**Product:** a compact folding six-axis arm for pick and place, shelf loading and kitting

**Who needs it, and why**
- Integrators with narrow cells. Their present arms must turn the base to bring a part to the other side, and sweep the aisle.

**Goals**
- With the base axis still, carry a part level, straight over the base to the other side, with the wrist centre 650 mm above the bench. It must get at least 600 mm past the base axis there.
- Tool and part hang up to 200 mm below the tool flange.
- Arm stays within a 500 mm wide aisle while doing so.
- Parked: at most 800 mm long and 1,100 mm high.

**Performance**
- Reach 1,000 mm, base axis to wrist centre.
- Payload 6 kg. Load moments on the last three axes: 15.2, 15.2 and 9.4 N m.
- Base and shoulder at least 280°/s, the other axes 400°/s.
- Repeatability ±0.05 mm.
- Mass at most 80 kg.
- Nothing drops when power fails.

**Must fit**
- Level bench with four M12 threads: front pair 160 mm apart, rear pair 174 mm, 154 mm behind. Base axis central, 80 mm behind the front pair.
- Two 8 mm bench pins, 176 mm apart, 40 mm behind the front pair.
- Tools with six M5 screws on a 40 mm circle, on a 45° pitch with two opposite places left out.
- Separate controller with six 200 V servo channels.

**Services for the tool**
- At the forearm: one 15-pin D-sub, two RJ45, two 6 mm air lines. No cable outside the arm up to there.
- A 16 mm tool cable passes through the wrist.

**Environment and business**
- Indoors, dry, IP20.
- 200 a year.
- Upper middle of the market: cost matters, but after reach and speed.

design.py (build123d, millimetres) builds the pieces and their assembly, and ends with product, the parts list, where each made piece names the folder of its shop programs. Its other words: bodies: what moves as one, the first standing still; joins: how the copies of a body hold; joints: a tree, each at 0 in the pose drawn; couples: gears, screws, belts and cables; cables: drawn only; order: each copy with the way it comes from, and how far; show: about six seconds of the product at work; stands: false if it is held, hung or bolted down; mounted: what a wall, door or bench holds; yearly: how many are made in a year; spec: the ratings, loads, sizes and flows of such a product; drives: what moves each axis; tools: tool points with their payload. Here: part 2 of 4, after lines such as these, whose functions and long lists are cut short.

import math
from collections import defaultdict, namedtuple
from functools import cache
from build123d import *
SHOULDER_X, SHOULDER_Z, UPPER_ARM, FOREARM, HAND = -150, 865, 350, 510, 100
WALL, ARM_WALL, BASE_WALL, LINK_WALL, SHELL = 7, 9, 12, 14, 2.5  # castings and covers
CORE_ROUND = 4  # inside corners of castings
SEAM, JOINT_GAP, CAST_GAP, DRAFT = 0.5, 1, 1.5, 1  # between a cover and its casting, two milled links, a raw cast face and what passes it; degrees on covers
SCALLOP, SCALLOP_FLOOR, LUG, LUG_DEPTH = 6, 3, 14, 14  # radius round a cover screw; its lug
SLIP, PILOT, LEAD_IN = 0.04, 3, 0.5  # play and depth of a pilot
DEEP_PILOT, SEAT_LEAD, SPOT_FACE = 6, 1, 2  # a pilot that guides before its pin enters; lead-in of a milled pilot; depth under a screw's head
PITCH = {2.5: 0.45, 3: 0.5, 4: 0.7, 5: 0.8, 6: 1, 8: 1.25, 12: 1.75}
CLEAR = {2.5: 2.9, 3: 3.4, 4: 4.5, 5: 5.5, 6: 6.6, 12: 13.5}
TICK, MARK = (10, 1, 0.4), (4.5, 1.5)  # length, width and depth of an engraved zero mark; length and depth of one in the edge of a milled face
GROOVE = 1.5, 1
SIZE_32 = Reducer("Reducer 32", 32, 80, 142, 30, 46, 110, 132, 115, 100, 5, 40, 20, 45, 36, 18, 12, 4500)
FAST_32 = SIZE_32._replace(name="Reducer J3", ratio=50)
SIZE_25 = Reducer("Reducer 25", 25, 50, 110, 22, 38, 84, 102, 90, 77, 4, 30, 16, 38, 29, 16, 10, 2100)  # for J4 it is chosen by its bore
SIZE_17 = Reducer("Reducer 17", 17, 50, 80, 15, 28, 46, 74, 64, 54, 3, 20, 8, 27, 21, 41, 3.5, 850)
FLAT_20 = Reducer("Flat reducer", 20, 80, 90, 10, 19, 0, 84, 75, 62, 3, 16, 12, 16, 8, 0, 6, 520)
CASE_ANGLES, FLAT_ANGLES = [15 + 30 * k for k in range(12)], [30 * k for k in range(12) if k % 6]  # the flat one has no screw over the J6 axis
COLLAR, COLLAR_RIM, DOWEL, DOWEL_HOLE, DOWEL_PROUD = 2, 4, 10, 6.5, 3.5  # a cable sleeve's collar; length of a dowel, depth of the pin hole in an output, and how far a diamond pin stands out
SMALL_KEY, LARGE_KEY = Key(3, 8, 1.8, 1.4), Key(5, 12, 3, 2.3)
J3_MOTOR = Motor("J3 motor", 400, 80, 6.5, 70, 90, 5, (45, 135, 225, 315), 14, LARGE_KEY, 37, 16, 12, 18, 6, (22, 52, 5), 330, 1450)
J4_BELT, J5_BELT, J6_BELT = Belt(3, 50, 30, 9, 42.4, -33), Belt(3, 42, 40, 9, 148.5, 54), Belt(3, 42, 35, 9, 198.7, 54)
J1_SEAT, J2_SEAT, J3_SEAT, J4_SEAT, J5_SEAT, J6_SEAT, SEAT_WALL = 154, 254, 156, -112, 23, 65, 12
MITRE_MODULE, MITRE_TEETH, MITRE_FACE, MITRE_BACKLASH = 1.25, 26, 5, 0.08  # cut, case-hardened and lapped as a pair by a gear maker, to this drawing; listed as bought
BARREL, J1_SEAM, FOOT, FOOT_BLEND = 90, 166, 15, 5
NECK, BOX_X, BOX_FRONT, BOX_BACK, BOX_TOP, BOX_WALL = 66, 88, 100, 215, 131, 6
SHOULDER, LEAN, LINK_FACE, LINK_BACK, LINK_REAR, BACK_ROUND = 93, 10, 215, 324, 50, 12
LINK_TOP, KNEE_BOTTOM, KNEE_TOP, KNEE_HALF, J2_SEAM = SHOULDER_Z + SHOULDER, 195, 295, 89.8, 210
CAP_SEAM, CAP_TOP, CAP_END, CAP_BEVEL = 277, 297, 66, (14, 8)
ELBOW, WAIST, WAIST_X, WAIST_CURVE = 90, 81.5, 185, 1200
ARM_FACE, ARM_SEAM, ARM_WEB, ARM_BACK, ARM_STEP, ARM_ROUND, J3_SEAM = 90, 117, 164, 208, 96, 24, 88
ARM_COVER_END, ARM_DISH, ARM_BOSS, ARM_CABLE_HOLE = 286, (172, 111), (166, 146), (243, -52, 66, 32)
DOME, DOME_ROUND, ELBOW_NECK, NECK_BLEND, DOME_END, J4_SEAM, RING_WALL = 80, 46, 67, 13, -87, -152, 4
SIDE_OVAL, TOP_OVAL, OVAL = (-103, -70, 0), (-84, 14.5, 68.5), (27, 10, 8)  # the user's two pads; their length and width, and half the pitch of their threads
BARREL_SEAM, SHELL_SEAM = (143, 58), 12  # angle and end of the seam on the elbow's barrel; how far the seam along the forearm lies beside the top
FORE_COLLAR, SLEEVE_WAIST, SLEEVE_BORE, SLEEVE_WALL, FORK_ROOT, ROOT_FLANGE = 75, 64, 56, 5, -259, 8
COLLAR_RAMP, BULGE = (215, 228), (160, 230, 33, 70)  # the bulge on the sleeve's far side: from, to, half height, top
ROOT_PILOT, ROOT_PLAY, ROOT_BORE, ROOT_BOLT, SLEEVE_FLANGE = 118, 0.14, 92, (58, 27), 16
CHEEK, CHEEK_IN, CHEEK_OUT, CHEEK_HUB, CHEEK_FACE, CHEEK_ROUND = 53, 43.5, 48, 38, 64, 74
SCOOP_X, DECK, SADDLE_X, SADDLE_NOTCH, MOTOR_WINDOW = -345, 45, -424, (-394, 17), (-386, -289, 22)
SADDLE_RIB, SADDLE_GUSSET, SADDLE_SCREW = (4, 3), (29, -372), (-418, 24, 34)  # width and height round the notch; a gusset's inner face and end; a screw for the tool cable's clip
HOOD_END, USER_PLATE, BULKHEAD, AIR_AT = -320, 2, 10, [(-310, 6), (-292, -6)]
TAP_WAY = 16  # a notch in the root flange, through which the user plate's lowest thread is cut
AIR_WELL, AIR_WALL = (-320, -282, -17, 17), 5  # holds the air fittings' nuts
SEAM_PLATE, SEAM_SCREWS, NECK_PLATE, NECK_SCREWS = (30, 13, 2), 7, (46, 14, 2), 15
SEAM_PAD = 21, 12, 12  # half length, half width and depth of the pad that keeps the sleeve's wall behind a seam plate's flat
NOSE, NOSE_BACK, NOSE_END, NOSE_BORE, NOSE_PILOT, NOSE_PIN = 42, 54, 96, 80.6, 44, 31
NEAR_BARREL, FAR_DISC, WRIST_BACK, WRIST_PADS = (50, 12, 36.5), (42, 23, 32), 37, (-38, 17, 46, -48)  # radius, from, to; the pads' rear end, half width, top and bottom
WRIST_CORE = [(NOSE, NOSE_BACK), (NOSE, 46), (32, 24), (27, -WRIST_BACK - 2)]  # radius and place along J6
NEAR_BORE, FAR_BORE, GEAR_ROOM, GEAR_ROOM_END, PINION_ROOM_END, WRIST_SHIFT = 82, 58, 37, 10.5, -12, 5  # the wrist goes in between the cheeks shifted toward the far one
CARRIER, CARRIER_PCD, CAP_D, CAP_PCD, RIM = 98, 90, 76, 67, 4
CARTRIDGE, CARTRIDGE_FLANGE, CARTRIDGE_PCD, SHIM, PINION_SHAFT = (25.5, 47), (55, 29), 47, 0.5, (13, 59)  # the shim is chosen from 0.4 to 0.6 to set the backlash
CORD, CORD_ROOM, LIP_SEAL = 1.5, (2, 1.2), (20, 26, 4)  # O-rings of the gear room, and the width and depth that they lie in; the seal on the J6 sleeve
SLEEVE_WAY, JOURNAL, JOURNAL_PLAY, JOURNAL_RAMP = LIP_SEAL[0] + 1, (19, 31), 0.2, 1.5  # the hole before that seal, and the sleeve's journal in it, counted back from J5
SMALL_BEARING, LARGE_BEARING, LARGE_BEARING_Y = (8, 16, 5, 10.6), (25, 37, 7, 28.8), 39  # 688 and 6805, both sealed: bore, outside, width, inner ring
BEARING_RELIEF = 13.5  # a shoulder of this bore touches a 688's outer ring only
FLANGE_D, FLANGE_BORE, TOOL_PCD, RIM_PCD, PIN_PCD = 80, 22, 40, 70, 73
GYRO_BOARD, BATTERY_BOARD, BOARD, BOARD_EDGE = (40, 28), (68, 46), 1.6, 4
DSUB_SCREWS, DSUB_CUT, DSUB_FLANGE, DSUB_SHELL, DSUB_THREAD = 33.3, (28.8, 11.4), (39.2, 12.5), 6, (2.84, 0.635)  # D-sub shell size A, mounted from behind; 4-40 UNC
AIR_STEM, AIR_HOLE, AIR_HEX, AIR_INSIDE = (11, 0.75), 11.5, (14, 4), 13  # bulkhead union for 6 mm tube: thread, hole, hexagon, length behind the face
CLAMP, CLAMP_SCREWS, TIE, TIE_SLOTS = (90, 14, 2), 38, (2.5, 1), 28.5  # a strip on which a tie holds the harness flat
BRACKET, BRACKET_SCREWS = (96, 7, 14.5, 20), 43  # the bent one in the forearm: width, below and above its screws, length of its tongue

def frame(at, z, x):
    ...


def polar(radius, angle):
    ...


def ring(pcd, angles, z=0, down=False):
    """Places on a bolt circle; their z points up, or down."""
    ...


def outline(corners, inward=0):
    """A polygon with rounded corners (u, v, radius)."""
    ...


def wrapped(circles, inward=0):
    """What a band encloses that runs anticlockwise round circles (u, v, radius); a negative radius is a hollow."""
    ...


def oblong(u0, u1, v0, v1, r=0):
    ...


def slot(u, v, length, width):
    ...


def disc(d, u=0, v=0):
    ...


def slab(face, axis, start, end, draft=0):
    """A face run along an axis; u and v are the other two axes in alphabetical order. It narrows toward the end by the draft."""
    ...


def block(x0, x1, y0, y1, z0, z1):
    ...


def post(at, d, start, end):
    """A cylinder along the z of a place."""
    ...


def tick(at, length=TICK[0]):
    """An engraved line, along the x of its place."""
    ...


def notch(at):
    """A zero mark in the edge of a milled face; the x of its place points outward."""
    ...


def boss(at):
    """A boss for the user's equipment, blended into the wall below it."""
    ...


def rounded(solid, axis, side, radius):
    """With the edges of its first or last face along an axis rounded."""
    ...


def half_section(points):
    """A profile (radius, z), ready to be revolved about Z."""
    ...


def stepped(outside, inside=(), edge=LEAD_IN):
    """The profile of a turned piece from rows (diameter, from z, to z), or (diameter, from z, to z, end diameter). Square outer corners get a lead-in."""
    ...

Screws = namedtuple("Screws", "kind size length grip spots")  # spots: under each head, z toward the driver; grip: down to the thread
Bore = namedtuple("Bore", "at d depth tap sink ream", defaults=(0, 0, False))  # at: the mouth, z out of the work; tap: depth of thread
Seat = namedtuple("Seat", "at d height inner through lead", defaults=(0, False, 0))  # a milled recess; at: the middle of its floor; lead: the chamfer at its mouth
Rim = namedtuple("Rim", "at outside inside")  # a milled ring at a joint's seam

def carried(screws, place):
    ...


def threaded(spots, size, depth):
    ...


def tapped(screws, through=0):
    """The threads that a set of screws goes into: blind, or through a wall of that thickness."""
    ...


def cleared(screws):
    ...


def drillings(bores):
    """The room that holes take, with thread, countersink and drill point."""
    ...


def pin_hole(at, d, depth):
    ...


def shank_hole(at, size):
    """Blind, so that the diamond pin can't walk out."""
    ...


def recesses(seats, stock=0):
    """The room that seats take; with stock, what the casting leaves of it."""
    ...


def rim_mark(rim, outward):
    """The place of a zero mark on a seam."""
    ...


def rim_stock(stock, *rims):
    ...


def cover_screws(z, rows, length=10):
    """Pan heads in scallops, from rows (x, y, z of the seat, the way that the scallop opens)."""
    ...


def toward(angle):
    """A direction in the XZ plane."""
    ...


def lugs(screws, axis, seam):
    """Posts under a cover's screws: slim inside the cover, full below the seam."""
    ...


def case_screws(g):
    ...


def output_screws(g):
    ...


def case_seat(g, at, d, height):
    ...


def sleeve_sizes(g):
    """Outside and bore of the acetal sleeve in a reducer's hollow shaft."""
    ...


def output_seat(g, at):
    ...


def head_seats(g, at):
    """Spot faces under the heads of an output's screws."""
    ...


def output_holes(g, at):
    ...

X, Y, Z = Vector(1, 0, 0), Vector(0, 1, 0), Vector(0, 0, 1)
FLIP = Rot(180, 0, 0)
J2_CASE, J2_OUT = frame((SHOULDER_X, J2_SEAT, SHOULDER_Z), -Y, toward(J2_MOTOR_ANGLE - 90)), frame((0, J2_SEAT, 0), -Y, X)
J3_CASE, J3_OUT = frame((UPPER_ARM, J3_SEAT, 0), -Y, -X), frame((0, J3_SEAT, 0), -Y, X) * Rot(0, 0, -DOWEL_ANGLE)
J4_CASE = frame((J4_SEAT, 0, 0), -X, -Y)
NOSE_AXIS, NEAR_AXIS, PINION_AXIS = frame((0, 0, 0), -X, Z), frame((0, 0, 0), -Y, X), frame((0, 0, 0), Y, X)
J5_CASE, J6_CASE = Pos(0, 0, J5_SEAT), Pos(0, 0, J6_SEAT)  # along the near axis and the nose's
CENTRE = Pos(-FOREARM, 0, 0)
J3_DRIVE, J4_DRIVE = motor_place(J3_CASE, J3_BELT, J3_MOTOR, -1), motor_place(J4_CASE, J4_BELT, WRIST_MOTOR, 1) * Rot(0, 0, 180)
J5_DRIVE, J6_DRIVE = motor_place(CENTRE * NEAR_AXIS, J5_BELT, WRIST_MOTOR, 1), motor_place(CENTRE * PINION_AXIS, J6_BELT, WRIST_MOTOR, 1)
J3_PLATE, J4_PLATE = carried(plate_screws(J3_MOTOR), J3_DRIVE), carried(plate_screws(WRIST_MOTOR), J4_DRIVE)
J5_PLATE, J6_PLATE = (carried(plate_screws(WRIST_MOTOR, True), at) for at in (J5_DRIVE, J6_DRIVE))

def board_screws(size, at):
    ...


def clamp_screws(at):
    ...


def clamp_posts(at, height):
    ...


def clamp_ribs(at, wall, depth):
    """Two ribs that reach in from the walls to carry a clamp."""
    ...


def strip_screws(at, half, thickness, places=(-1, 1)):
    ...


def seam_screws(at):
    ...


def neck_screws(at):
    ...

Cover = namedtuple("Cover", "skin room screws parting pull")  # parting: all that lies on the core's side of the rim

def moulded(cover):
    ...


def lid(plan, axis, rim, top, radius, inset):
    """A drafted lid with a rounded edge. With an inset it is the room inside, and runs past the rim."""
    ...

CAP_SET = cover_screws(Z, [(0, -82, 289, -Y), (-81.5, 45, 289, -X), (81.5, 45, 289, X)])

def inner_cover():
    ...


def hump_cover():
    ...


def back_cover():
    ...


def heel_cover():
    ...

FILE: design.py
@cache
def cap_cover():
    def body(inset):
        r, (wide, high), top = BARREL - inset, CAP_BEVEL, CAP_TOP - inset
        half = [(0, CAP_SEAM + SEAM - bool(inset)), (r, CAP_SEAM + SEAM - bool(inset)), (r - 0.2, CAP_TOP - high - 0.6 * inset), (BARREL - wide - 0.3 * inset, top), (0, top)]
        front = Solid.revolve(half_section(half), -180, Axis.Z)
        return front.fuse(slab(Face(Wire.make_polygon(half[1:4] + [(-x, z) for x, z in half[3:0:-1]])), "y", 0, CAP_END + 10))
    end = slab(outline([(CAP_END, 270, 0), (100, 270, 0), (100, 300, 0), (CAP_END - 0.6, 300, 0)]), "x", -100, 100)
    return Cover(body(0) - end, body(SHELL), CAP_SET, block(-200, 200, -200, 200, 200, CAP_SEAM + SEAM), "+Z")


def make_inner_cover():
    return moulded(inner_cover())


def make_hump_cover():
    return moulded(hump_cover())


def make_back_cover():
    return moulded(back_cover())


def make_heel_cover():
    return moulded(heel_cover())


def make_cap():
    return moulded(cap_cover())


# ================================================================ upper arm
ARM_PLAN = [(0, 0, SHOULDER), (WAIST_X, -WAIST - WAIST_CURVE, -WAIST_CURVE), (UPPER_ARM, 0, ELBOW), (WAIST_X, WAIST + WAIST_CURVE, -WAIST_CURVE)]
FACE_SET = cover_screws(-Y, [(-84.5, 106, 0, -X), *((x, y, s * z, Z * s) for x, y, z in ((5, 106, 84), (135, 106, 74), (268, 108, 75.5)) for s in (-1, 1))])
BELT_COVER_SET = cover_screws(Y, [(UPPER_ARM + 81, 180, 0, X), *((x, 184, s * z, Z * s) for x, z in ((112, 75), (215, 73.5), (340, 80)) for s in (-1, 1))])
ARM_PAD = frame((ARM_BOSS[0], ARM_BOSS[1], -WAIST - 4), -Z, X)
HARNESS_ANGLE, SHOULDER_ANGLE = 26, -50  # from the cable hole to the J3 axis, and from the J2 axis past the motor
ARM_CLAMP = frame(Vector(UPPER_ARM, 186, 0) - Vector(toward(HARNESS_ANGLE)) * 62, Y, toward(HARNESS_ANGLE + 90))  # bridges the belt
SHOULDER_CLAMP = frame(Vector(0, 150, 0) + Vector(toward(SHOULDER_ANGLE)) * 64, -Y, toward(SHOULDER_ANGLE + 90))  # ends the twist of J2
ARM_J2_RIM = Rim(frame((0, J2_SEAM - JOINT_GAP / 2, 0), Y, X), 2 * SHOULDER, SIZE_32.od + 18)
ARM_J3_RIM = Rim(frame((UPPER_ARM, J3_SEAM + JOINT_GAP / 2, 0), -Y, X), 2 * ELBOW, 2 * (ELBOW - ARM_WALL) - 1)
ARM_MARKS = rim_mark(ARM_J2_RIM, -X), rim_mark(ARM_J3_RIM, X)
ARM_J2_SEATS = output_seat(SIZE_32, J2_OUT) + head_seats(SIZE_32, J2_OUT)
ARM_J3_SEATS = case_seat(FAST_32, J3_CASE, FAST_32.od + 12, 2)
ARM_MOTOR_PAD = Seat(J3_DRIVE * Pos(0, 0, J3_MOTOR.plate) * FLIP, 132, 6, 54)
ARM_HOLES = [*tapped(carried(case_screws(FAST_32), J3_CASE), SEAT_WALL + 3), *tapped(J3_PLATE, 14), *output_holes(SIZE_32, J2_OUT), *tapped(FACE_SET), *tapped(BELT_COVER_SET),
             *threaded([ARM_PAD], 5, 6), *tapped(clamp_screws(ARM_CLAMP)), *tapped(clamp_screws(SHOULDER_CLAMP))]


def arm_face(inset):
    """The face cover's body, dished toward the elbow."""
    (wide, deep), y = ARM_DISH, ARM_FACE + 1.1 * inset
    curve = Edge.make_three_point_arc((wide + 14, y - 1), (130, y + 7.5), (ELBOW - 9, y + deep - ARM_FACE + 2.4))
    dish = Face(Wire([curve, *Wire.make_polygon([curve @ 1, (ELBOW - 9, 60), (wide + 14, 60), curve @ 0], close=False).edges()]))
    return lid(wrapped(ARM_PLAN, inset), "y", ARM_SEAM - SEAM, ARM_FACE, ARM_ROUND, inset) - Solid.revolve(dish, 360, Axis.Y).moved(Pos(UPPER_ARM, 0, 0))


def arm_back(inset):
    return rounded(slab(wrapped(ARM_PLAN, inset), "y", ARM_SEAM - inset, ARM_BACK - inset), Axis.Y, -1, ARM_ROUND - inset)


@cache
def arm_casting(stock=0):
    shoulder, elbow, web_back = frame((0, 0, 0), Y, X), frame((UPPER_ARM, 0, 0), Y, X), ARM_WEB + WALL
    floor, (hole_x, hole_z, hole_long, hole_wide) = J2_SEAT - SIZE_32.height, ARM_CABLE_HOLE
    belt_room = lambda x, y: block(x, 500, y, 220, -100, 100)
    with BuildPart() as arm:
        # Back, stepped for the belt cover, with a barrel at each end
        add(arm_back(0))
        add(belt_room(ARM_STEP, web_back), mode=Mode.SUBTRACT)
        add([post(shoulder, 2 * SHOULDER, ARM_WEB, J2_SEAM - JOINT_GAP / 2), post(elbow, 2 * ELBOW, J3_SEAM + JOINT_GAP / 2, ARM_SEAM + 5)])
        add(post(shoulder, SIZE_32.out + 20, floor - 5, floor + DEEP_PILOT))
        add(arm_face(0).moved(Pos(0, 2 * SEAM, 0)) & block(ARM_COVER_END + SEAM, UPPER_ARM - 12, 80, 130, -100, 100))
        # The core, the J3 seat, the cable hole and the motor's pad
        add(arm_back(ARM_WALL) - belt_room(ARM_STEP - ARM_WALL, ARM_WEB - 3) - post(elbow, 2 * ELBOW - 2, 80, ARM_SEAM + WALL) - block(-100, 100, floor - SIZE_32.floor - SPOT_FACE, 220, -100, 100), mode=Mode.SUBTRACT)
        add([post(elbow, 2 * (ELBOW - ARM_WALL) - 1, 80, ARM_WEB - 3), post(shoulder, sleeve_sizes(SIZE_32)[1] + 2, 150, 220)], mode=Mode.SUBTRACT)
        add([post(elbow, FAST_32.od + 8, J3_SEAT - stock, ARM_WEB), post(ARM_MOTOR_PAD.at, ARM_MOTOR_PAD.d + 10, -6, 0) & block(ARM_STEP - 1, 300, 100, 200, -100, 100)])
        add(slab(oblong(hole_x - hole_long / 2, hole_x + hole_long / 2, hole_z - hole_wide / 2, hole_z + hole_wide / 2, 12), "y", 150, web_back + 1), mode=Mode.SUBTRACT)
        add([post(ARM_MOTOR_PAD.at, ARM_MOTOR_PAD.inner, -10, 5)] + recesses([ARM_MOTOR_PAD], stock), mode=Mode.SUBTRACT)
        add([post(s, LUG - 1, -J3_PLATE.grip - 14, -J3_PLATE.grip - 1) for s in J3_PLATE.spots])
        # Lugs for both covers, the user's boss and the cable clamps' posts
        add(lugs(FACE_SET, "Y", ARM_SEAM) + lugs(BELT_COVER_SET, "Y", web_back)[::2] + [boss(ARM_PAD)])
        add(clamp_posts(ARM_CLAMP, 20) + clamp_posts(SHOULDER_CLAMP, 46) + rim_stock(stock, ARM_J2_RIM, ARM_J3_RIM))
        add(recesses(ARM_J2_SEATS + ARM_J3_SEATS, stock), mode=Mode.SUBTRACT)
    return arm.part


def make_upper_arm():
    with BuildPart() as arm:
        add(arm_casting())
        add([*drillings(ARM_HOLES), *map(notch, ARM_MARKS)], mode=Mode.SUBTRACT)
    return arm.part


@cache
def arm_cover():
    barrel = Solid.make_cone(ELBOW + SEAM, ELBOW + SEAM + 0.8, 45, Plane((UPPER_ARM, ARM_SEAM + 2, 0), z_dir=-Y))
    end = slab(outline([(ARM_COVER_END - 1, 70, 0), (500, 70, 0), (500, 120, 0), (ARM_COVER_END, 120, 0)]), "z", -100, 100)
    room = arm_face(SHELL) - post(frame((UPPER_ARM, 0, 0), Y, X), 2 * ELBOW - 8, 60, 130) - block(ARM_COVER_END + 6, 500, 60, 130, -100, 100)
    return Cover(arm_face(0) - barrel - end, room, FACE_SET, block(-200, 500, ARM_SEAM - SEAM, 200, -200, 200), "-Y")


@cache
def belt_cover():
    rim = ARM_WEB + WALL + SEAM
    skin, room = (lid(wrapped(ARM_PLAN, i), "y", rim, ARM_BACK, ARM_ROUND, i) for i in (0, SHELL))
    end = slab(outline([(-100, 160, 0), (ARM_STEP + SEAM, 160, 0), (ARM_STEP + SEAM + 1, 210, 0), (-100, 210, 0)]), "z", -100, 100)
    return Cover(skin - end, room - block(-100, ARM_STEP - 10, 150, 220, -100, 100), BELT_COVER_SET, block(-200, 600, 100, rim, -200, 200), "+Y")


def make_arm_cover():
    return moulded(arm_cover())


def make_belt_cover():
    return moulded(belt_cover())


# ================================================================ elbow
DOME_SET = cover_screws(-Y, [*((polar(80.5, a).X, -8, polar(80.5, a).Y, toward(a)) for a in (40, 90, -40, -90)), *((-62, -8, s * 59.5, Z * s) for s in (-1, 1))])
ELBOW_GYRO_AT = frame(Vector(0, 70, 0) + Vector(toward(135)) * 56, -Y, toward(225))
ELBOW_CLAMP = frame((0, 8, 0), -Y, Z)  # parts the twist of J3 from that of J4; its ribs lie over two gaps among the J3 screws
NECK_PLATES = [frame((-102, 0, s * 61), Z * s, Y) for s in (-1, 1)]
OVALS = frame(SIDE_OVAL, -Y, Z), frame(TOP_OVAL, Z, Y)
ELBOW_RIM = Rim(frame((0, J3_SEAM - JOINT_GAP / 2, 0), Y, X), 2 * ELBOW, ARM_J3_RIM.inside - 4)
ELBOW_MARK = rim_mark(ELBOW_RIM, X)
ELBOW_J3_SEATS = output_seat(FAST_32, J3_OUT) + head_seats(FAST_32, J3_OUT)

ELBOW_J4_SEATS = case_seat(SIZE_25, J4_CASE, 2 * ELBOW_NECK + 6, 2)
NECK_RING_SET = Screws("ISO4762", 3, 12, 5, ring(SIZE_25.od + 8, (60, 120, 240, 300), 5))
NECK_RING_LONG = J4_SEAT - J4_SEAM - JOINT_GAP / 2
NECK_RING_PROFILE = stepped([(2 * ELBOW_NECK, 0, NECK_RING_LONG)], [(SIZE_25.od + 0.2, 0, NECK_RING_SET.grip), (2 * (ELBOW_NECK - RING_WALL), NECK_RING_SET.grip, NECK_RING_LONG)], 0.4)
NECK_RING_MARK = frame((ELBOW_NECK, 0, NECK_RING_LONG), Z, X)
NECK_RING_SEAM = frame((-SHELL_SEAM, math.sqrt(ELBOW_NECK ** 2 - SHELL_SEAM ** 2), NECK_RING_LONG / 2), Y, Z)
ELBOW_HOLES = [
    *tapped(carried(case_screws(SIZE_25), J4_CASE), SEAT_WALL), *tapped(carried(NECK_RING_SET, J4_CASE)), *tapped(J4_PLATE), *output_holes(FAST_32, J3_OUT), *tapped(DOME_SET),
    *tapped(board_screws(GYRO_BOARD, ELBOW_GYRO_AT)), *tapped(clamp_screws(ELBOW_CLAMP), SEAT_WALL), *(b for at in NECK_PLATES for b in tapped(neck_screws(at))),
    *threaded([at * Pos(s * OVAL[2], 0) for at in OVALS for s in (-1, 1)], 4, 6),
]


@cache
def elbow_skin(inset=0):
    """Barrel, dome and neck as one blended body; with an inset, the room inside."""
    r = ELBOW - inset
    barrel = Solid.revolve(outline([(0, inset - DOME, 0), (r - 1.4, inset - DOME, DOME_ROUND - inset), (r, 0, 400), (r, J3_SEAM - JOINT_GAP / 2 - inset + 20, 0), (0, J3_SEAM + 19.5 - inset, 0)]), 360, Axis.Y)
    neck = Solid.make_cylinder(ELBOW_NECK - inset, 10 - J4_SEAT, Plane((0, 0, 0), x_dir=Y, z_dir=-X))
    body = barrel.fuse(neck).solid()
    on_neck = lambda p: abs(math.hypot(p.Y, p.Z) - ELBOW_NECK + inset) < 0.01 and p.X > J4_SEAT - 5
    crotch = [e for e in body.edges() if e.geom_type != GeomType.LINE and on_neck(e @ 0.3) and on_neck(e @ 0.6)]
    return body.fillet(NECK_BLEND + inset, crotch)


@cache
def elbow_casting(stock=0):
    axis, face, floor = frame((0, 0, 0), Y, X), J3_SEAM - JOINT_GAP / 2, J3_SEAT - FAST_32.height
    oval, seam = slot(0, 0, OVAL[0] - OVAL[1], OVAL[1]), frame(Vector(toward(BARREL_SEAM[0])) * ELBOW, toward(BARREL_SEAM[0]), Y)
    with BuildPart() as elbow:
        # The skin, less the dome and the neck ring
        add(elbow_skin())
        add([block(-200, 100, face, 130, -100, 100), block(DOME_END, 100, -100, 0, -100, 100), block(-200, J4_SEAT - stock, -100, 100, -100, 100)], mode=Mode.SUBTRACT)
        # The user's pads
        add([slab(oval, "z", -10, stock).moved(OVALS[0]), slab(oval, "z", -12, 0).moved(OVALS[1])])
        # Floor on the J3 output, and the cores of barrel and neck
        add(post(axis, FAST_32.out + 16, face - 1, floor + DEEP_PILOT))
        add([rounded(post(axis, 2 * (ELBOW - WALL), -1, face - WALL), Axis.Y, -1, CORE_ROUND), post(axis, FAST_32.out + 2, 0, floor - FAST_32.floor - SPOT_FACE)], mode=Mode.SUBTRACT)
        add([post(axis, sleeve_sizes(FAST_32)[1] + 2, 0, 130), rounded(post(J4_CASE, 2 * (ELBOW_NECK - WALL), J4_SEAT, -SEAT_WALL), Axis.X, 0, CORE_ROUND)], mode=Mode.SUBTRACT)
        # Pockets for the neck plates
        add([slab(oblong(-20, 20, -8, 8), "z", -12, -0.5).moved(at) for at in NECK_PLATES])
        add([slab(oblong(-30, 30, -NECK_PLATE[1] / 2 - 1, NECK_PLATE[1] / 2 + 1, 2), "z", 0, 10).moved(at) for at in NECK_PLATES], mode=Mode.SUBTRACT)
        # Posts for the motor and the gyro board, ribs for the cable clamp, and lugs for the dome
        add([post(s, LUG, J4_SEAT + SEAT_WALL - 1 - s.position.X, stock - J4_PLATE.grip) for s in J4_PLATE.spots])
        add([post(s, 9, -BOARD - 12, -BOARD) for s in board_screws(GYRO_BOARD, ELBOW_GYRO_AT).spots])
        add(clamp_ribs(ELBOW_CLAMP, ELBOW - WALL - 2, SEAT_WALL) + lugs(DOME_SET, "Y", 0) + rim_stock(stock, ELBOW_RIM))
        # The seats, and the seam on the barrel
        add(recesses(ELBOW_J3_SEATS + ELBOW_J4_SEATS, stock), mode=Mode.SUBTRACT)
        add(block(BARREL_SEAM[1], face + stock + 1, -GROOVE[0] / 2, GROOVE[0] / 2, -GROOVE[1], 1).moved(seam), mode=Mode.SUBTRACT)
    return elbow.part


def make_elbow():
    with BuildPart() as elbow:
        add(elbow_casting())
        add([*drillings(ELBOW_HOLES), notch(ELBOW_MARK)], mode=Mode.SUBTRACT)
    return elbow.part


@cache
def dome_cover():
    keep = slab(outline([(DOME_END + SEAM + 1.6, -90, 0), (100, -90, 0), (100, -SEAM, 0), (DOME_END + SEAM, -SEAM, 0)]), "z", -100, 100)
    return Cover(elbow_skin() & keep, elbow_skin(SHELL) & block(DOME_END - 10, 100, -90, 2, -100, 100), DOME_SET, block(-200, 200, -SEAM, 100, -200, 200), "-Y")


def make_neck_ring():
    with BuildPart() as neck:
        revolve(half_section(NECK_RING_PROFILE), Axis.Z)
        add([*drillings(cleared(NECK_RING_SET)), notch(NECK_RING_MARK), tick(NECK_RING_SEAM, NECK_RING_LONG + 2)], mode=Mode.SUBTRACT)
    return neck.part


def make_elbow_dome():
    return moulded(dome_cover())


# ================================================================ forearm
ROOT_FACE = FORK_ROOT - ROOT_FLANGE
SLEEVE_AT = frame((0, 0, 0), -X, -Y)  # the sleeve's z counts from J3 along the forearm
J4_FLOOR, SLEEVE_START, SLEEVE_END = SIZE_25.height - J4_SEAT, JOINT_GAP / 2 - J4_SEAM, -FORK_ROOT
J4_OUT = SLEEVE_AT.inverse() * J4_CASE
ROOT_SET = Screws("ISO4762", 5, 20, ROOT_FLANGE, [frame((ROOT_FACE, s * ROOT_BOLT[0], t * ROOT_BOLT[1]), -X, Y) for s in (-1, 1) for t in (-1, 1)])
ROOT_DOWEL = frame((FORK_ROOT, 0, -67), -X, -Z)
SLEEVE_PLATES, SIDE_PLATE = [frame((-240, 0, s * 69), Z * s, Y) for s in (-1, 1)], frame((FORK_ROOT - ROOT_FLANGE / 2, -CHEEK_ROUND - 0.3, 0), -Y, Z)
BRACKET_AT = frame((-212, 0, -20), -X, -Y)  # it ends the twist of J4
BRACKET_SET = strip_screws(BRACKET_AT, BRACKET_SCREWS, CLAMP[2])
SLEEVE_RIM = Rim(frame((0, 0, SLEEVE_START), -Z, X), 2 * ELBOW_NECK, SIZE_25.out + 12)
SLEEVE_ROOT = Rim(Pos(0, 0, SLEEVE_END), 2 * FORE_COLLAR, ROOT_PILOT - ROOT_PLAY)
SLEEVE_SPIGOT = Rim(Pos(0, 0, SLEEVE_END + PILOT - 0.5), SLEEVE_ROOT.inside, 2 * SLEEVE_BORE)
SLEEVE_MARK, SLEEVE_SEATS = rim_mark(SLEEVE_RIM, X), output_seat(SIZE_25, J4_OUT) + head_seats(SIZE_25, J4_OUT)
SLEEVE_HOLES = [b._replace(at=SLEEVE_AT.inverse() * b.at) for b in (
    *output_holes(SIZE_25, J4_CASE), *tapped(ROOT_SET, SLEEVE_FLANGE), shank_hole(ROOT_DOWEL, 4), *tapped(BRACKET_SET), *(b for at in SLEEVE_PLATES for b in tapped(seam_screws(at))))]


def plate_flat(at):
    return block(-40, 40, -SEAM_PLATE[1] / 2 - 1, SEAM_PLATE[1] / 2 + 1, 0, 10).moved(at)


def bulge(inset=0):
    start, end, half, top = BULGE
    return rounded(slab(oblong(inset - half, half - inset, start + inset, end - inset, 24 - inset), "x", 20 - top, inset - top, 30), Axis.X, 0, 12 - inset)


@cache
def sleeve_casting(stock=0):
    inward, floor, flange = SLEEVE_AT.inverse(), J4_FLOOR + SIZE_25.floor + SPOT_FACE, SLEEVE_END - SLEEVE_FLANGE
    skin = [(ELBOW_NECK, SLEEVE_START), (SLEEVE_WAIST, COLLAR_RAMP[0]), (FORE_COLLAR, COLLAR_RAMP[1]), (FORE_COLLAR, SLEEVE_END)]
    core = [(0, floor, 0), (ELBOW_NECK - SLEEVE_WALL - 0.5, floor, CORE_ROUND), (SLEEVE_WAIST - SLEEVE_WALL, COLLAR_RAMP[0] + 2, 8), (FORE_COLLAR - WALL, COLLAR_RAMP[1] + 1, CORE_ROUND),
            (FORE_COLLAR - WALL, flange, CORE_ROUND), (SLEEVE_BORE, flange, 0), (SLEEVE_BORE, SLEEVE_END + 10, 0), (0, SLEEVE_END + 10, 0)]
    line = [(ELBOW_NECK, SLEEVE_START - stock - 1), *skin[:3]]
    seam = Face(Wire.make_polygon([(r + out, z) for rows, out in ((line, -GROOVE[1]), (line[::-1], 2)) for r, z in rows]))
    with BuildPart() as sleeve:
        # Waist and collar, with the bulge on the far side
        revolve(half_section([(0, SLEEVE_START), *skin, (0, SLEEVE_END)]), Axis.Z)
        add(bulge())
        # Pilots at both ends, and the core
        add([slab(disc(SLEEVE_RIM.inside), "z", J4_FLOOR - DEEP_PILOT, floor), post(SLEEVE_SPIGOT.at, SLEEVE_SPIGOT.outside + 2 * stock, -PILOT, stock)] + rim_stock(stock, SLEEVE_RIM, SLEEVE_ROOT))
        revolve(outline(core).moved(Plane.XZ.location), Axis.Z, mode=Mode.SUBTRACT)
        add([slab(disc(sleeve_sizes(SIZE_25)[1] + 2), "z", J4_FLOOR - 10, floor + 1), bulge(SLEEVE_WALL)], mode=Mode.SUBTRACT)
        # Flats for the seam plates, with pads behind them, and lugs for the harness bracket
        long, wide, deep = SEAM_PAD
        add([slab(oblong(-long, long, -wide, wide, CORE_ROUND), "z", -deep, -0.5).moved(inward * at) for at in SLEEVE_PLATES])
        add([plate_flat(inward * at) for at in (*SLEEVE_PLATES, SIDE_PLATE)], mode=Mode.SUBTRACT)
        add([slab(slot(s * (BRACKET_SCREWS + 5), 0, 10, LUG - 2), "z", -SEAT_WALL, 0).moved(inward * BRACKET_AT) for s in (-1, 1)])
        # The seats, and the seam along the top
        add(recesses(SLEEVE_SEATS, stock), mode=Mode.SUBTRACT)
        add(slab(seam, "x", -GROOVE[0] / 2, GROOVE[0] / 2).rotate(Axis.Z, math.degrees(math.asin(SHELL_SEAM / ELBOW_NECK))), mode=Mode.SUBTRACT)
    return sleeve.part


def make_forearm_sleeve():
    with BuildPart() as sleeve:
        add(sleeve_casting())
        add([*drillings(SLEEVE_HOLES), notch(SLEEVE_MARK)], mode=Mode.SUBTRACT)
    return sleeve.part


CHEEK_SEAT = -CHEEK_OUT - SCALLOP_FLOOR
CHEEK_SET = cover_screws(-Y, [(-FOREARM - 45, CHEEK_SEAT, 0, -X), *((x, CHEEK_SEAT, s * 45, Z * s) for x in (-FOREARM, -409, -277) for s in (-1, 1))], 12)
HOOD_SET = cover_screws(Z, [(-291, s * 40, 58, Y * s) for s in (-1, 1)])
CARRIER_SET = Screws("ISO10642", 3, 10, RIM, ring(CARRIER_PCD, [22.5 + 45 * k for k in range(8)], CHEEK_OUT))
BEARING_CAP_SET = Screws("ISO10642", 3, 10, RIM, ring(CAP_PCD, range(30, 360, 60), CHEEK_OUT))
SADDLE_SET = Screws("ISO7045", 4, 8, 0, [Pos(SADDLE_SCREW[0], s * SADDLE_SCREW[1], SADDLE_SCREW[2]) for s in (-1, 1)])
USER_AT = frame((HOOD_END + USER_PLATE, 0, 0), -X, -Y)
USER_SET = Screws("ISO4762", 3, 8, USER_PLATE, [Pos(u, v, USER_PLATE) for u, v in ((-23.5, 65), (23.5, 65), (0, 50))])
USER_DSUB, USER_JACKS = Pos(0, 63, 0), [Pos(s * 30, 54.4, USER_PLATE) * Rot(0, 0, 90 + 90 * s) for s in (-1, 1)]  # the latches face each other
AIR_PLACES = [frame((x, y, -CHEEK), -Z, (-1, -1, 0)) for x, y in AIR_AT]
RIM_Z, NEAR_SIDE, FAR_SIDE = CHEEK_OUT - RIM, CENTRE * NEAR_AXIS, CENTRE * PINION_AXIS
CARRIER_DOWEL = Pos(CARRIER_PCD / 2, 0, RIM_Z)
FORK_TICK, FORK_TICK_LONG = frame((-FOREARM, -(CHEEK_HUB + CHEEK_IN) / 2, CHEEK - 0.5), Z, Y), CHEEK_IN - CHEEK_HUB + 2
FORK_ROOT_SEATS = [Seat(frame((FORK_ROOT - PILOT, 0, 0), X, Y), ROOT_PILOT, PILOT, ROOT_BORE, lead=LEAD_IN)]
FORK_NEAR_SEATS = [Seat(NEAR_SIDE * Pos(0, 0, RIM_Z), CARRIER, RIM, NEAR_BORE - 4, lead=LEAD_IN), Seat(NEAR_SIDE * Pos(0, 0, CHEEK_HUB), NEAR_BORE, RIM_Z - CHEEK_HUB, through=True)]
FORK_FAR_SEATS = [Seat(FAR_SIDE * Pos(0, 0, RIM_Z), CAP_D + 1, RIM, FAR_BORE - 4), Seat(FAR_SIDE * Pos(0, 0, CHEEK_HUB), FAR_BORE, RIM_Z - CHEEK_HUB, through=True, lead=LEAD_IN)]
FORK_MOTOR_PADS = [Seat(at, 76, CHEEK_OUT - abs(at.position.Y), 36) for at in (J5_DRIVE, J6_DRIVE)]
FORK_HOLES = [
    *cleared(ROOT_SET), pin_hole(ROOT_DOWEL * FLIP, 4, DOWEL_PROUD + 1.5), *tapped(J5_PLATE, 9), *tapped(J6_PLATE, 9), *tapped(HOOD_SET), *tapped(carried(USER_SET, USER_AT), BULKHEAD),
    *tapped(carried(CHEEK_SET, FLIP), 10), *tapped(CHEEK_SET._replace(spots=CHEEK_SET.spots[3:]), 10), *tapped(CHEEK_SET._replace(spots=CHEEK_SET.spots[:3], grip=SCALLOP_FLOOR + RIM), RIM_Z - CHEEK_HUB),
    *tapped(carried(CARRIER_SET, NEAR_SIDE)), *tapped(carried(BEARING_CAP_SET, FAR_SIDE)), *(Bore(at, AIR_HOLE, AIR_WALL + 1) for at in AIR_PLACES),
    pin_hole(NEAR_SIDE * CARRIER_DOWEL, 3, RIM_Z - CHEEK_HUB + 1.5), *tapped(SADDLE_SET), *tapped(seam_screws(SIDE_PLATE)),
]


def cheek_plan(inset=0):
    return outline([(-FOREARM - CHEEK, -CHEEK, CHEEK), (ROOT_FACE + 6, -CHEEK, 0), (ROOT_FACE + 6, CHEEK, 0), (-FOREARM - CHEEK, CHEEK, CHEEK)], inset)


def saddle_plan(inset=0):
    (notch_x, notch), back = SADDLE_NOTCH, ROOT_FACE + 2 + 4 * inset
    half = [(back, CHEEK_IN + 1 - inset / 3, 0), (SADDLE_X, CHEEK_IN + 1 - inset / 3, 0), (SADDLE_X, notch, 9), (notch_x, notch, notch - 1)]
    return outline(half + [(x, -y, r) for x, y, r in half[::-1]], inset)


@cache
def fork_casting(stock=0):
    (window_front, window_back, window), (notch_x, notch_half), (rib, rib_high) = MOTOR_WINDOW, SADDLE_NOTCH, SADDLE_RIB
    bulkhead = slab(disc(2 * (FORE_COLLAR - SHELL - 0.3)), "x", HOOD_END + USER_PLATE, HOOD_END + USER_PLATE + BULKHEAD) & block(-400, 0, -CHEEK_IN, CHEEK_IN, DECK - 1, 100)
    jack_window = slab(outline([(21, DECK, 0), (CHEEK_IN, DECK, 0), (CHEEK_IN, 80, 0), (29, 80, 0), (29, 62.2, 0), (21, 62.2, 0)]), "x", HOOD_END, HOOD_END + USER_PLATE + BULKHEAD)
    gusset = slab(outline([(SADDLE_X, DECK - 1, 0), (SADDLE_GUSSET[1], DECK - 1, 0), (SADDLE_X + 24, CHEEK - 0.5, 20), (SADDLE_X, CHEEK - 0.5, 3)]), "y", SADDLE_GUSSET[0], CHEEK_IN + 1)
    dsub_ways = (DSUB_FLANGE[0] / 2 + 0.8, DSUB_FLANGE[1], 5), (DSUB_FLANGE[0] / 2 + 3, -0.8, 5), (DSUB_CUT[0] / 2 + 0.5, DSUB_FLANGE[1], BULKHEAD + 1)  # half width, top and depth
    ledge = slab(oblong(SADDLE_X - 10, SADDLE_SCREW[0] + 5, -SADDLE_GUSSET[0], SADDLE_GUSSET[0], 5), "z", SADDLE_SCREW[2], CHEEK)
    horseshoe = [(SADDLE_X + 11, -notch_half - rib, 0), *((notch_x + rib, s * (notch_half + rib), notch_half + rib - 1) for s in (-1, 1)), (SADDLE_X + 11, notch_half + rib, 0)]
    with BuildPart() as fork:
        # Root flange, cheeks with their hubs, the hollow saddle between them, and the well for the air fittings
        add(slab(disc(2 * FORE_COLLAR), "x", ROOT_FACE, FORK_ROOT + stock) - plate_flat(SIDE_PLATE))
        for side in (-1, 1):
            add(slab(cheek_plan(), "y", side * CHEEK_IN, side * CHEEK_OUT))
            add(post(FAR_SIDE, 2 * (NOSE_BACK - CAST_GAP), side * CHEEK_HUB, side * CHEEK_OUT))
        add(slab(saddle_plan(), "z", -DECK, DECK))
        add(slab(saddle_plan(BOX_WALL), "z", BOX_WALL - DECK, DECK - BOX_WALL) & block(-500, ROOT_FACE, -50, 50, -50, 50), mode=Mode.SUBTRACT)
        add(slab(oblong(*(v + AIR_WALL * s for v, s in zip(AIR_WELL, (-1, 1, -1, 1))), 8 + AIR_WALL), "z", -CHEEK, 1 - DECK))
        add(slab(oblong(*AIR_WELL, 8), "z", AIR_WALL - CHEEK, BOX_WALL - DECK + 1), mode=Mode.SUBTRACT)
        # On the deck: gussets to the cheeks, a rib round the notch for the tool's cable, and a ledge each side for its clips
        add([gusset, gusset.mirror(Plane.XZ), slab((saddle_plan() & outline(horseshoe)).faces()[0], "z", DECK - 1, DECK + rib_high)])
        add([post(s, LUG + 4, -LUG_DEPTH, DECK - BOX_WALL + 1 - SADDLE_SCREW[2]) & slab(saddle_plan(), "z", 0, DECK) for s in SADDLE_SET.spots])
        add(ledge, mode=Mode.SUBTRACT)
        # Bulkhead behind the user plate, with ways for its sockets
        add(bulkhead)
        add([slab(oblong(-u, u, -DSUB_FLANGE[1] / 2 - 1, v), "z", -depth, 1).moved(USER_AT * USER_DSUB) for u, v, depth in dsub_ways], mode=Mode.SUBTRACT)
        add([jack_window, jack_window.mirror(Plane.XZ)], mode=Mode.SUBTRACT)
        # Ways for the cables and for a tap, and windows for both motors
        add(slab(wrapped([(0, z, TAP_WAY / 2) for z in (DECK - BOX_WALL, USER_SET.spots[2].position.Y)]), "x", HOOD_END + USER_PLATE + BULKHEAD, FORK_ROOT + 5), mode=Mode.SUBTRACT)
        add([slab(disc(ROOT_BORE), "x", ROOT_FACE - 1, FORK_ROOT + 5) & block(-300, 0, -50, 50, BOX_WALL - DECK, 60), slab(oblong(-302, ROOT_FACE - 0.5, -32, 32, 6), "z", 0, DECK + 1)], mode=Mode.SUBTRACT)
        add(slab(oblong(window_front, window_back, -window, window, 3), "y", -60, 60), mode=Mode.SUBTRACT)
        # Lugs for the cheek covers and the hood
        add([post(turn * s, LUG - 1, -SCALLOP_FLOOR - 13, -SCALLOP_FLOOR - 1) for s in CHEEK_SET.spots[3:] for turn in (Location(), FLIP)])
        add([post(s, 9.6, -16, -SCALLOP_FLOOR) for s in HOOD_SET.spots])
        add(recesses(FORK_ROOT_SEATS + FORK_NEAR_SEATS + FORK_FAR_SEATS + FORK_MOTOR_PADS, stock), mode=Mode.SUBTRACT)
    return fork.part


def make_fork():
    with BuildPart() as fork:
        add(fork_casting())
        add([*drillings(FORK_HOLES), tick(FORK_TICK, FORK_TICK_LONG)], mode=Mode.SUBTRACT)
    return fork.part


@cache
def cheek_cover():
    def body(inset):
        rim, face, r = -CHEEK_OUT + bool(inset), inset - CHEEK_FACE, CHEEK_ROUND - inset
        flat = math.sqrt(r * r - face * face)
        side = lambda z: -math.sqrt(r * r - z * z)
        edge = CHEEK - inset
        arc = Edge.make_three_point_arc((edge - 0.1, side(edge - 0.1)), (45, side(45)), (flat, face))
        half = Face(Wire([arc, *Wire.make_polygon([(flat, face), (0, face), (0, rim), (edge, rim), arc @ 0], close=False).edges()]))
        tip = Solid.revolve(half, 180, Axis.Y).moved(Pos(-FOREARM, 0, 0) * Rot(0, 90, 0))
        crown = Edge.make_three_point_arc((side(edge - 0.1), edge - 0.1), (-r, 0), (side(edge - 0.1), 0.1 - edge))
        run = slab(Face(Wire([crown, *Wire.make_polygon([crown @ 1, (rim, -edge), (rim, edge), crown @ 0], close=False).edges()])), "x", -FOREARM, ROOT_FACE + 5)
        scoop = slab(outline([(-600, -90, 0), (SCOOP_X + 60, -90, 0), (SCOOP_X + 2 - 0.2 * inset, face, 25), (-600, face, 0)]), "z", -60, 60)
        return tip.fuse(run - scoop).solid()
    end = slab(outline([(ROOT_FACE - SEAM - 0.6, -80, 0), (-200, -80, 0), (-200, -45, 0), (ROOT_FACE - SEAM, -45, 0)]), "z", -60, 60)
    return Cover(body(0) - end, body(SHELL), CHEEK_SET, block(-700, -100, -CHEEK_OUT, 50, -200, 200), "-Y")


@cache
def hood_cover():
    keep = slab(outline([(HOOD_END + USER_PLATE + 0.3, CHEEK + SEAM, 0), (ROOT_FACE - SEAM, CHEEK + SEAM, 0), (ROOT_FACE - SEAM - 0.5, 80, 0), (HOOD_END + USER_PLATE + 0.8, 80, 0)]), "y", -70, 70)
    skin, room = (slab(disc(2 * (FORE_COLLAR - i)), "x", HOOD_END - 10, ROOT_FACE + 10) for i in (0, SHELL))
    return Cover(skin & keep, room & block(-400, -200, -70, 70, CHEEK - 1, 90), HOOD_SET, block(-400, -200, -200, 200, 0, CHEEK + SEAM), "+Z")


def make_cheek_cover():
    return moulded(cheek_cover())


def make_hood():
    return moulded(hood_cover())


# ================================================================ wrist
def turned(profile, holes=()):
    with BuildPart() as piece:
        revolve(half_section(profile), Axis.Z)
        if holes:
            add(drillings(holes), mode=Mode.SUBTRACT)
    return piece.part


NOSE_SET = Screws("ISO10642", 4, 20, J6_SEAT - NOSE_BACK, [Pos(s * 29, t * 18, J6_SEAT) for s in (-1, 1) for t in (-1, 1)])
CARTRIDGE_SET = Screws("ISO4762", 3, 10, RIM + SHIM, ring(CARTRIDGE_PCD, (45, 135, 225, 315), CARTRIDGE_FLANGE[1] + RIM))
GREASE_PLUG = Screws("ISO7045", 4, 8, 0, [frame((-43, 0, WRIST_PADS[3]), -Z, X)])  # the gear room holds 15 g of lithium soap gear grease, which is not listed as a piece
CARTRIDGE_D, SHIM_Z, NOSE_DOWEL = GEAR_ROOM - 1, CARTRIDGE_FLANGE[1] - SHIM, Pos(NOSE_PIN, 0, NOSE_BACK)


def cored_seat(axis, d, floor, mouth, lead=0):
    return Seat(axis * Pos(0, 0, floor), d, mouth - floor, 1, lead=lead)


def solid_seat(axis, d, floor, mouth, lead=0):
    return cored_seat(axis, d, floor, mouth, lead)._replace(inner=0)


WRIST_RIM = Rim(NEAR_AXIS * Pos(0, 0, NEAR_BARREL[2]), 2 * NEAR_BARREL[0], FLAT_20.od - 6)
WRIST_MARK, INNER_BEARING_Z = rim_mark(WRIST_RIM, Z), J5_SEAT - SMALL_BEARING[2]
WRIST_NEAR_SEATS = [cored_seat(NEAR_AXIS, FLAT_20.od + SLIP, J5_SEAT, NEAR_BARREL[2], LEAD_IN), solid_seat(NEAR_AXIS, SMALL_BEARING[1], INNER_BEARING_Z, J5_SEAT, 0.3),
                    solid_seat(NEAR_AXIS, BEARING_RELIEF, INNER_BEARING_Z - 1, INNER_BEARING_Z)]
WRIST_FAR_SEATS = [cored_seat(PINION_AXIS, CARTRIDGE_FLANGE[0] + 1, SHIM_Z, FAR_DISC[2]), solid_seat(PINION_AXIS, CARTRIDGE_D + 2 * CORD_ROOM[0], CARTRIDGE_FLANGE[1] - CORD_ROOM[1], SHIM_Z),
                   cored_seat(PINION_AXIS, CARTRIDGE_D, PINION_ROOM_END, CARTRIDGE_FLANGE[1] - CORD_ROOM[1], 0.3)]
WRIST_FRONT_SEATS = [solid_seat(NOSE_AXIS, NOSE_PILOT + 2 * CORD_ROOM[0], NOSE_BACK - CORD_ROOM[1], NOSE_BACK), solid_seat(NOSE_AXIS, NOSE_PILOT, NOSE_BACK - DEEP_PILOT, NOSE_BACK - CORD_ROOM[1], 0.3),
                     cored_seat(NOSE_AXIS, GEAR_ROOM, GEAR_ROOM_END, NOSE_BACK)]
SEAL_FACE = solid_seat(NOSE_AXIS * FLIP, LIP_SEAL[1] + 6, WRIST_BACK, NEAR_BARREL[0])
SEAL_SEAT = solid_seat(NOSE_AXIS * FLIP, LIP_SEAL[1], WRIST_BACK - LIP_SEAL[2], WRIST_BACK, LEAD_IN)
WRIST_HOLES = [
    *tapped(carried(NOSE_SET, NOSE_AXIS)), shank_hole(NOSE_AXIS * NOSE_DOWEL, 3), *tapped(carried(case_screws(FLAT_20), NEAR_AXIS * J5_CASE)),
    *tapped(carried(CARTRIDGE_SET, PINION_AXIS)), *threaded([Pos(-47, s * 8, WRIST_PADS[2]) for s in (-1, 1)], 4, 6), Bore(SEAL_SEAT.at, SLEEVE_WAY, WRIST_BACK - CARTRIDGE_D / 2 + 3),
    Bore(GREASE_PLUG.spots[0], GREASE_PLUG.size, 2 - WRIST_PADS[3] - GEAR_ROOM / 2, GREASE_PLUG.length + 2),
]


@cache
def wrist_casting(stock=0):
    (front_r, front), *middle, (back_r, back) = WRIST_CORE
    core = outline([(0, back, 0), (back_r, back, 6), *((r, z, 20) for r, z in middle[::-1]), (front_r, front + stock, 0), (0, front + stock, 0)])
    pad_end, pad_half, top, bottom = WRIST_PADS
    with BuildPart() as body:
        # The core along J6, flat where it passes the fork's hubs, with a barrel for the J5 reducer and a disc on the far side
        add(Solid.revolve(core.moved(Plane.XZ.location), 360, Axis.Z).moved(NOSE_AXIS) & block(-100, 100, -NEAR_BARREL[2], FAR_DISC[2], -50, 50))
        add(rounded(post(NEAR_AXIS, 2 * NEAR_BARREL[0], NEAR_BARREL[1], NEAR_BARREL[2] + stock), Axis.Y, -1, 3))
        add([rounded(post(PINION_AXIS, 2 * FAR_DISC[0], *FAR_DISC[1:]), Axis.Y, 0, 2), post(PINION_AXIS, CARTRIDGE_FLANGE[0] + 1, 0, FAR_DISC[2])])
        # The user's pad above, and the grease plug's below
        add(slab(outline([(-front - stock, -pad_half, 0), (pad_end, -pad_half, 2), (pad_end, pad_half, 2), (-front - stock, pad_half, 0)]), "z", bottom, top))
        # The cores of the gear room and the seats
        add(post(PINION_AXIS, CARTRIDGE_D - 2 * stock, 0, FAR_DISC[2]), mode=Mode.SUBTRACT)
        add(recesses([*WRIST_NEAR_SEATS, *WRIST_FAR_SEATS, *WRIST_FRONT_SEATS, SEAL_FACE, SEAL_SEAT], stock), mode=Mode.SUBTRACT)
    return body.part


def make_wrist_body():
    with BuildPart() as body:
        add(wrist_casting())
        add([*drillings(WRIST_HOLES), notch(WRIST_MARK)], mode=Mode.SUBTRACT)
    return body.part


NOSE_SPIGOT = NOSE_BACK - DEEP_PILOT + 0.5

NOSE_PROFILE = stepped([(NOSE_PILOT - SLIP, NOSE_SPIGOT, NOSE_BACK), (2 * NOSE, NOSE_BACK, NOSE_END)],
                       [(GEAR_ROOM, NOSE_SPIGOT, J6_SEAT - 4.5), (SIZE_17.pilot + SLIP, J6_SEAT - 4.5, J6_SEAT), (NOSE_BORE, J6_SEAT, NOSE_END)], 0.4)
NOSE_TICK = frame((0, -NOSE, NOSE_END - TICK[0] / 2), -Y, Z)
NOSE_THREADS = threaded(ring(SIZE_17.case_pcd, CASE_ANGLES, NOSE_BACK, down=True), SIZE_17.screw, J6_SEAT - NOSE_BACK + 1)  # through, and cut from the back, where no wall stands
NOSE_HOLES = [*cleared(NOSE_SET), *NOSE_THREADS, pin_hole(NOSE_DOWEL * FLIP, 3, DOWEL_PROUD + 1.5)]
FLANGE_BACK = J6_SEAT + SIZE_17.height
FLANGE_PROFILE = stepped([(FLANGE_D, FLANGE_BACK - DEEP_PILOT, HAND)], [(SIZE_17.out + SLIP, FLANGE_BACK - DEEP_PILOT, FLANGE_BACK), (FLANGE_BORE, FLANGE_BACK, HAND)])
FLANGE_SINKS = [Seat(s, 6, HAND - s.position.Z) for s in carried(output_screws(SIZE_17), J6_CASE).spots]
FLANGE_MARK = frame((0, -FLANGE_D / 2, HAND), Z, -Y)
FLANGE_HOLES = [  # tool face: six M5 on 40, four M4 on 70, two pin holes 3 H7
    *output_holes(SIZE_17, J6_CASE), *threaded(ring(TOOL_PCD, (45, 90, 135, 225, 270, 315), HAND), 5, 9), *threaded(ring(RIM_PCD, (0, 90, 180, 270), HAND), 4, 8),
    *(pin_hole(at, 3, 8) for at in ring(PIN_PCD, (29, 201), HAND))]
J5_FACE = J5_SEAT + FLAT_20.height
CARRIER_PROFILE = stepped([(FLAT_20.out + 4, J5_FACE - PILOT, RIM_Z), (CARRIER - 2 * SLIP, RIM_Z, CHEEK_OUT)],
                          [(FLAT_20.out + SLIP, J5_FACE - PILOT, J5_FACE), (SMALL_BEARING[1], J5_FACE, CARTRIDGE[1]), (BEARING_RELIEF, CARTRIDGE[1], CHEEK_OUT)], 0.3)
CARRIER_HOLES = [*cleared(carried(output_screws(FLAT_20), J5_CASE)), *cleared(CARRIER_SET), *(Bore(at, CLEAR[4], RIM + 1) for at in ring(CARRIER_PCD, (90, 180, 270), CHEEK_OUT)),
                 pin_hole(Pos(CARRIER_PCD / 2, 0, CHEEK_OUT), 3, RIM + 1.5)]
BEARING_LIP = LARGE_BEARING_Y + LARGE_BEARING[2] + 0.3  # the outer ring floats: the J5 reducer alone places the wrist
BEARING_CAP_PROFILE = stepped([(FAR_BORE - SLIP, CHEEK_HUB, RIM_Z), (CAP_D, RIM_Z, CHEEK_OUT)], [(LARGE_BEARING[1], CHEEK_HUB, BEARING_LIP), (34, BEARING_LIP, CHEEK_OUT)], 0.3)
BEARING_CAP_HOLES = cleared(BEARING_CAP_SET)
PINION_BEARINGS = CARTRIDGE[0], CARTRIDGE[1] - SMALL_BEARING[2]
CARTRIDGE_PROFILE = stepped(
    [(CARTRIDGE_D - SLIP, CARTRIDGE[0], CARTRIDGE_FLANGE[1]), (*CARTRIDGE_FLANGE, CARTRIDGE_FLANGE[1] + RIM), (28, CARTRIDGE_FLANGE[1] + RIM, LARGE_BEARING_Y), (LARGE_BEARING[0], LARGE_BEARING_Y, CARTRIDGE[1])],
    [(SMALL_BEARING[1], CARTRIDGE[0], CARTRIDGE[0] + SMALL_BEARING[2]), (14, CARTRIDGE[0] + SMALL_BEARING[2], PINION_BEARINGS[1]), (SMALL_BEARING[1], PINION_BEARINGS[1], CARTRIDGE[1])], 0.3)
CARTRIDGE_HOLES = cleared(CARTRIDGE_SET._replace(grip=RIM))
J5_COLLAR = J5_FACE - 4
PINION_SHAFT_PROFILE = stepped([(SMALL_BEARING[0], *PINION_SHAFT)], edge=0.4)
J5_SHAFT_PROFILE = stepped([(SMALL_BEARING[0], INNER_BEARING_Z, J5_COLLAR), (SMALL_BEARING[3] - 0.2, J5_COLLAR, J5_FACE), (SMALL_BEARING[0], J5_FACE, PINION_SHAFT[1])], edge=0.3)
PINION_KEYS, J5_KEYS = (20, J6_BELT.plane), (J5_SEAT + 9, J5_BELT.plane)  # the middle of each key along its shaft


def make_nose():
    with BuildPart() as nose:
        revolve(half_section(NOSE_PROFILE), Axis.Z)
        add([*drillings(NOSE_HOLES), tick(NOSE_TICK)], mode=Mode.SUBTRACT)
    return nose.part


def make_tool_flange():
    with BuildPart() as flange:
        revolve(half_section(FLANGE_PROFILE), Axis.Z)
        add(recesses(FLANGE_SINKS), mode=Mode.SUBTRACT)
        add([*drillings(FLANGE_HOLES), notch(FLANGE_MARK)], mode=Mode.SUBTRACT)
    return flange.part


def make_carrier():
    return turned(CARRIER_PROFILE, CARRIER_HOLES)


def make_bearing_cap():
    return turned(BEARING_CAP_PROFILE, BEARING_CAP_HOLES)


def make_cartridge():
    return turned(CARTRIDGE_PROFILE, CARTRIDGE_HOLES)


def key_place(key, shaft, z):
    """The middle of a key's underside, on a shaft's +x side."""
    return frame((shaft / 2 - key.shaft, 0, z), X, Z)


def make_key(key):
    with BuildPart() as bar:
        extrude(slot(0, 0, key.length - key.width, key.width), amount=key.width, dir=Z)
    return bar.part


def key_seat(key, shaft, z):
    return slab(slot(0, 0, key.length - key.width, key.width), "z", 0, key.width).moved(key_place(key, shaft, z))


def keyway(key, bore, start, end):
    return block(0, bore / 2 + key.hub, -key.width / 2, key.width / 2, start, end)


def keyed_shaft(profile, keys):
    with BuildPart() as shaft:
        revolve(half_section(profile), Axis.Z)
        add([key_seat(SMALL_KEY, SMALL_BEARING[0], z) for z in keys], mode=Mode.SUBTRACT)
    return shaft.part


def make_pinion_shaft():
    return keyed_shaft(PINION_SHAFT_PROFILE, PINION_KEYS)


def make_j5_shaft():
    return keyed_shaft(J5_SHAFT_PROFILE, J5_KEYS)


def set_hole(size, outside, bore, z):
    """A radial thread through a hub, onto its key."""
    return threaded([frame((outside / 2, 0, z), X, Z)], size, (outside - bore) / 2 + PITCH[size])[0]


MITRE_R = MITRE_MODULE * MITRE_TEETH / 2
MITRE_PINION = (SMALL_BEARING[0], SMALL_BEARING[0], 17, CARTRIDGE[0] - 1, PINION_KEYS[0] + 1.5)  # bore, counterbore, hub, end of hub, set screw
MITRE_RING = (SIZE_17.bore, SIZE_17.shaft, 35, 34, 29)


def mitre_flank(height):
    """Half a tooth's thickness at a height over the pitch cone: a 20 degree involute on the back cone."""
    pitch, angle = MITRE_R * math.sqrt(2), math.radians(20)
    rolled = math.acos(min(1, pitch * math.cos(angle) / (pitch + height)))
    return (pitch + height) * ((math.pi * MITRE_MODULE - MITRE_BACKLASH) / (4 * pitch) + math.tan(angle) - angle - math.tan(rolled) + rolled)


def make_mitre_gear(bore, counterbore, hub, hub_end, screw_z):
    """A straight mitre gear; its cone's apex is the origin."""
    m, cone = MITRE_MODULE, MITRE_R * math.sqrt(2)
    along, up = Vector(1, 0, 1).normalized(), Vector(1, 0, -1).normalized()
    at = lambda distance, height, side=0: (along * cone + up * height + Y * side) * (distance / cone)
    flank = [(h * m, mitre_flank(h * m)) for h in (-1.6, -1, -0.5, 0, 0.5, 1)]
    tooth = lambda distance: Wire.make_polygon([*(at(distance, h, -w) for h, w in flank), *(at(distance, h, w) for h, w in flank[::-1])])
    toe, heel, shaft_end = at(cone - MITRE_FACE - 0.1, -1.25 * m), at(cone + 0.1, -1.25 * m), J6_SEAT - SIZE_17.stub
    end = [(SMALL_BEARING[3] / 2 - 0.2, hub_end), (SMALL_BEARING[3] / 2 - 0.2, CARTRIDGE[0]), (bore / 2, CARTRIDGE[0])] if bore == counterbore else [(counterbore / 2, hub_end), (counterbore / 2, shaft_end), (bore / 2, shaft_end)]
    with BuildPart() as gear:
        revolve(half_section([(bore / 2, toe.Z), (toe.X, toe.Z), (heel.X, heel.Z), (heel.X, 18.5), (hub / 2, 18.5), (hub / 2, hub_end), *end]), Axis.Z)
        one = Solid.make_loft([tooth(cone - MITRE_FACE), tooth(cone)], ruled=True)
        add([one.rotate(Axis.Z, 360 * k / MITRE_TEETH) for k in range(MITRE_TEETH)])
        add([*drillings([set_hole(3, hub, counterbore, screw_z)]), keyway(SMALL_KEY, counterbore, 0 if bore == counterbore else shaft_end, 40)], mode=Mode.SUBTRACT)
    return gear.part


def make_lip_seal():
    """Its lip is drawn 0.2 into the sleeve that it runs on."""
    shaft, outside, width = (LIP_SEAL[0] / 2, LIP_SEAL[1] / 2, LIP_SEAL[2])
    return turned([(outside - 0.8, 0), (outside, 0), (outside, width), (shaft + 0.6, width), (shaft - 0.2, 1.4), (shaft + 0.5, 0.6), (shaft + 1.6, width - 1), (outside - 0.8, width - 1)])


def make_bearing_ring(bearing, inner):
    bore, outside, width, race = bearing
    return turned(stepped([(race if inner else outside, 0, width)], [(bore if inner else race + 0.2, 0, width)], 0.3))


# ================================================================ reducers: bought units, drawn in their moving groups
def spline_radius(g):
    return g.size * 1.27


def roller_ring(g, grow=0):
    """The section of the crossed roller bearing: a square on its corner."""
    r, z, half = g.out / 2 + 0.1, g.case * 0.6, g.size / 10 + grow
    return [(r, z - half), (r + half, z), (r, z + half), (r - half, z)]


def o_ring_place(g):
    return g.pilot + 6, 2  # bore and cord


def input_hole(g):
    """The radius of the hole in a reducer's covers."""
    return BEARING_RELIEF / 2 if g is FLAT_20 else g.shaft / 2 + 0.05
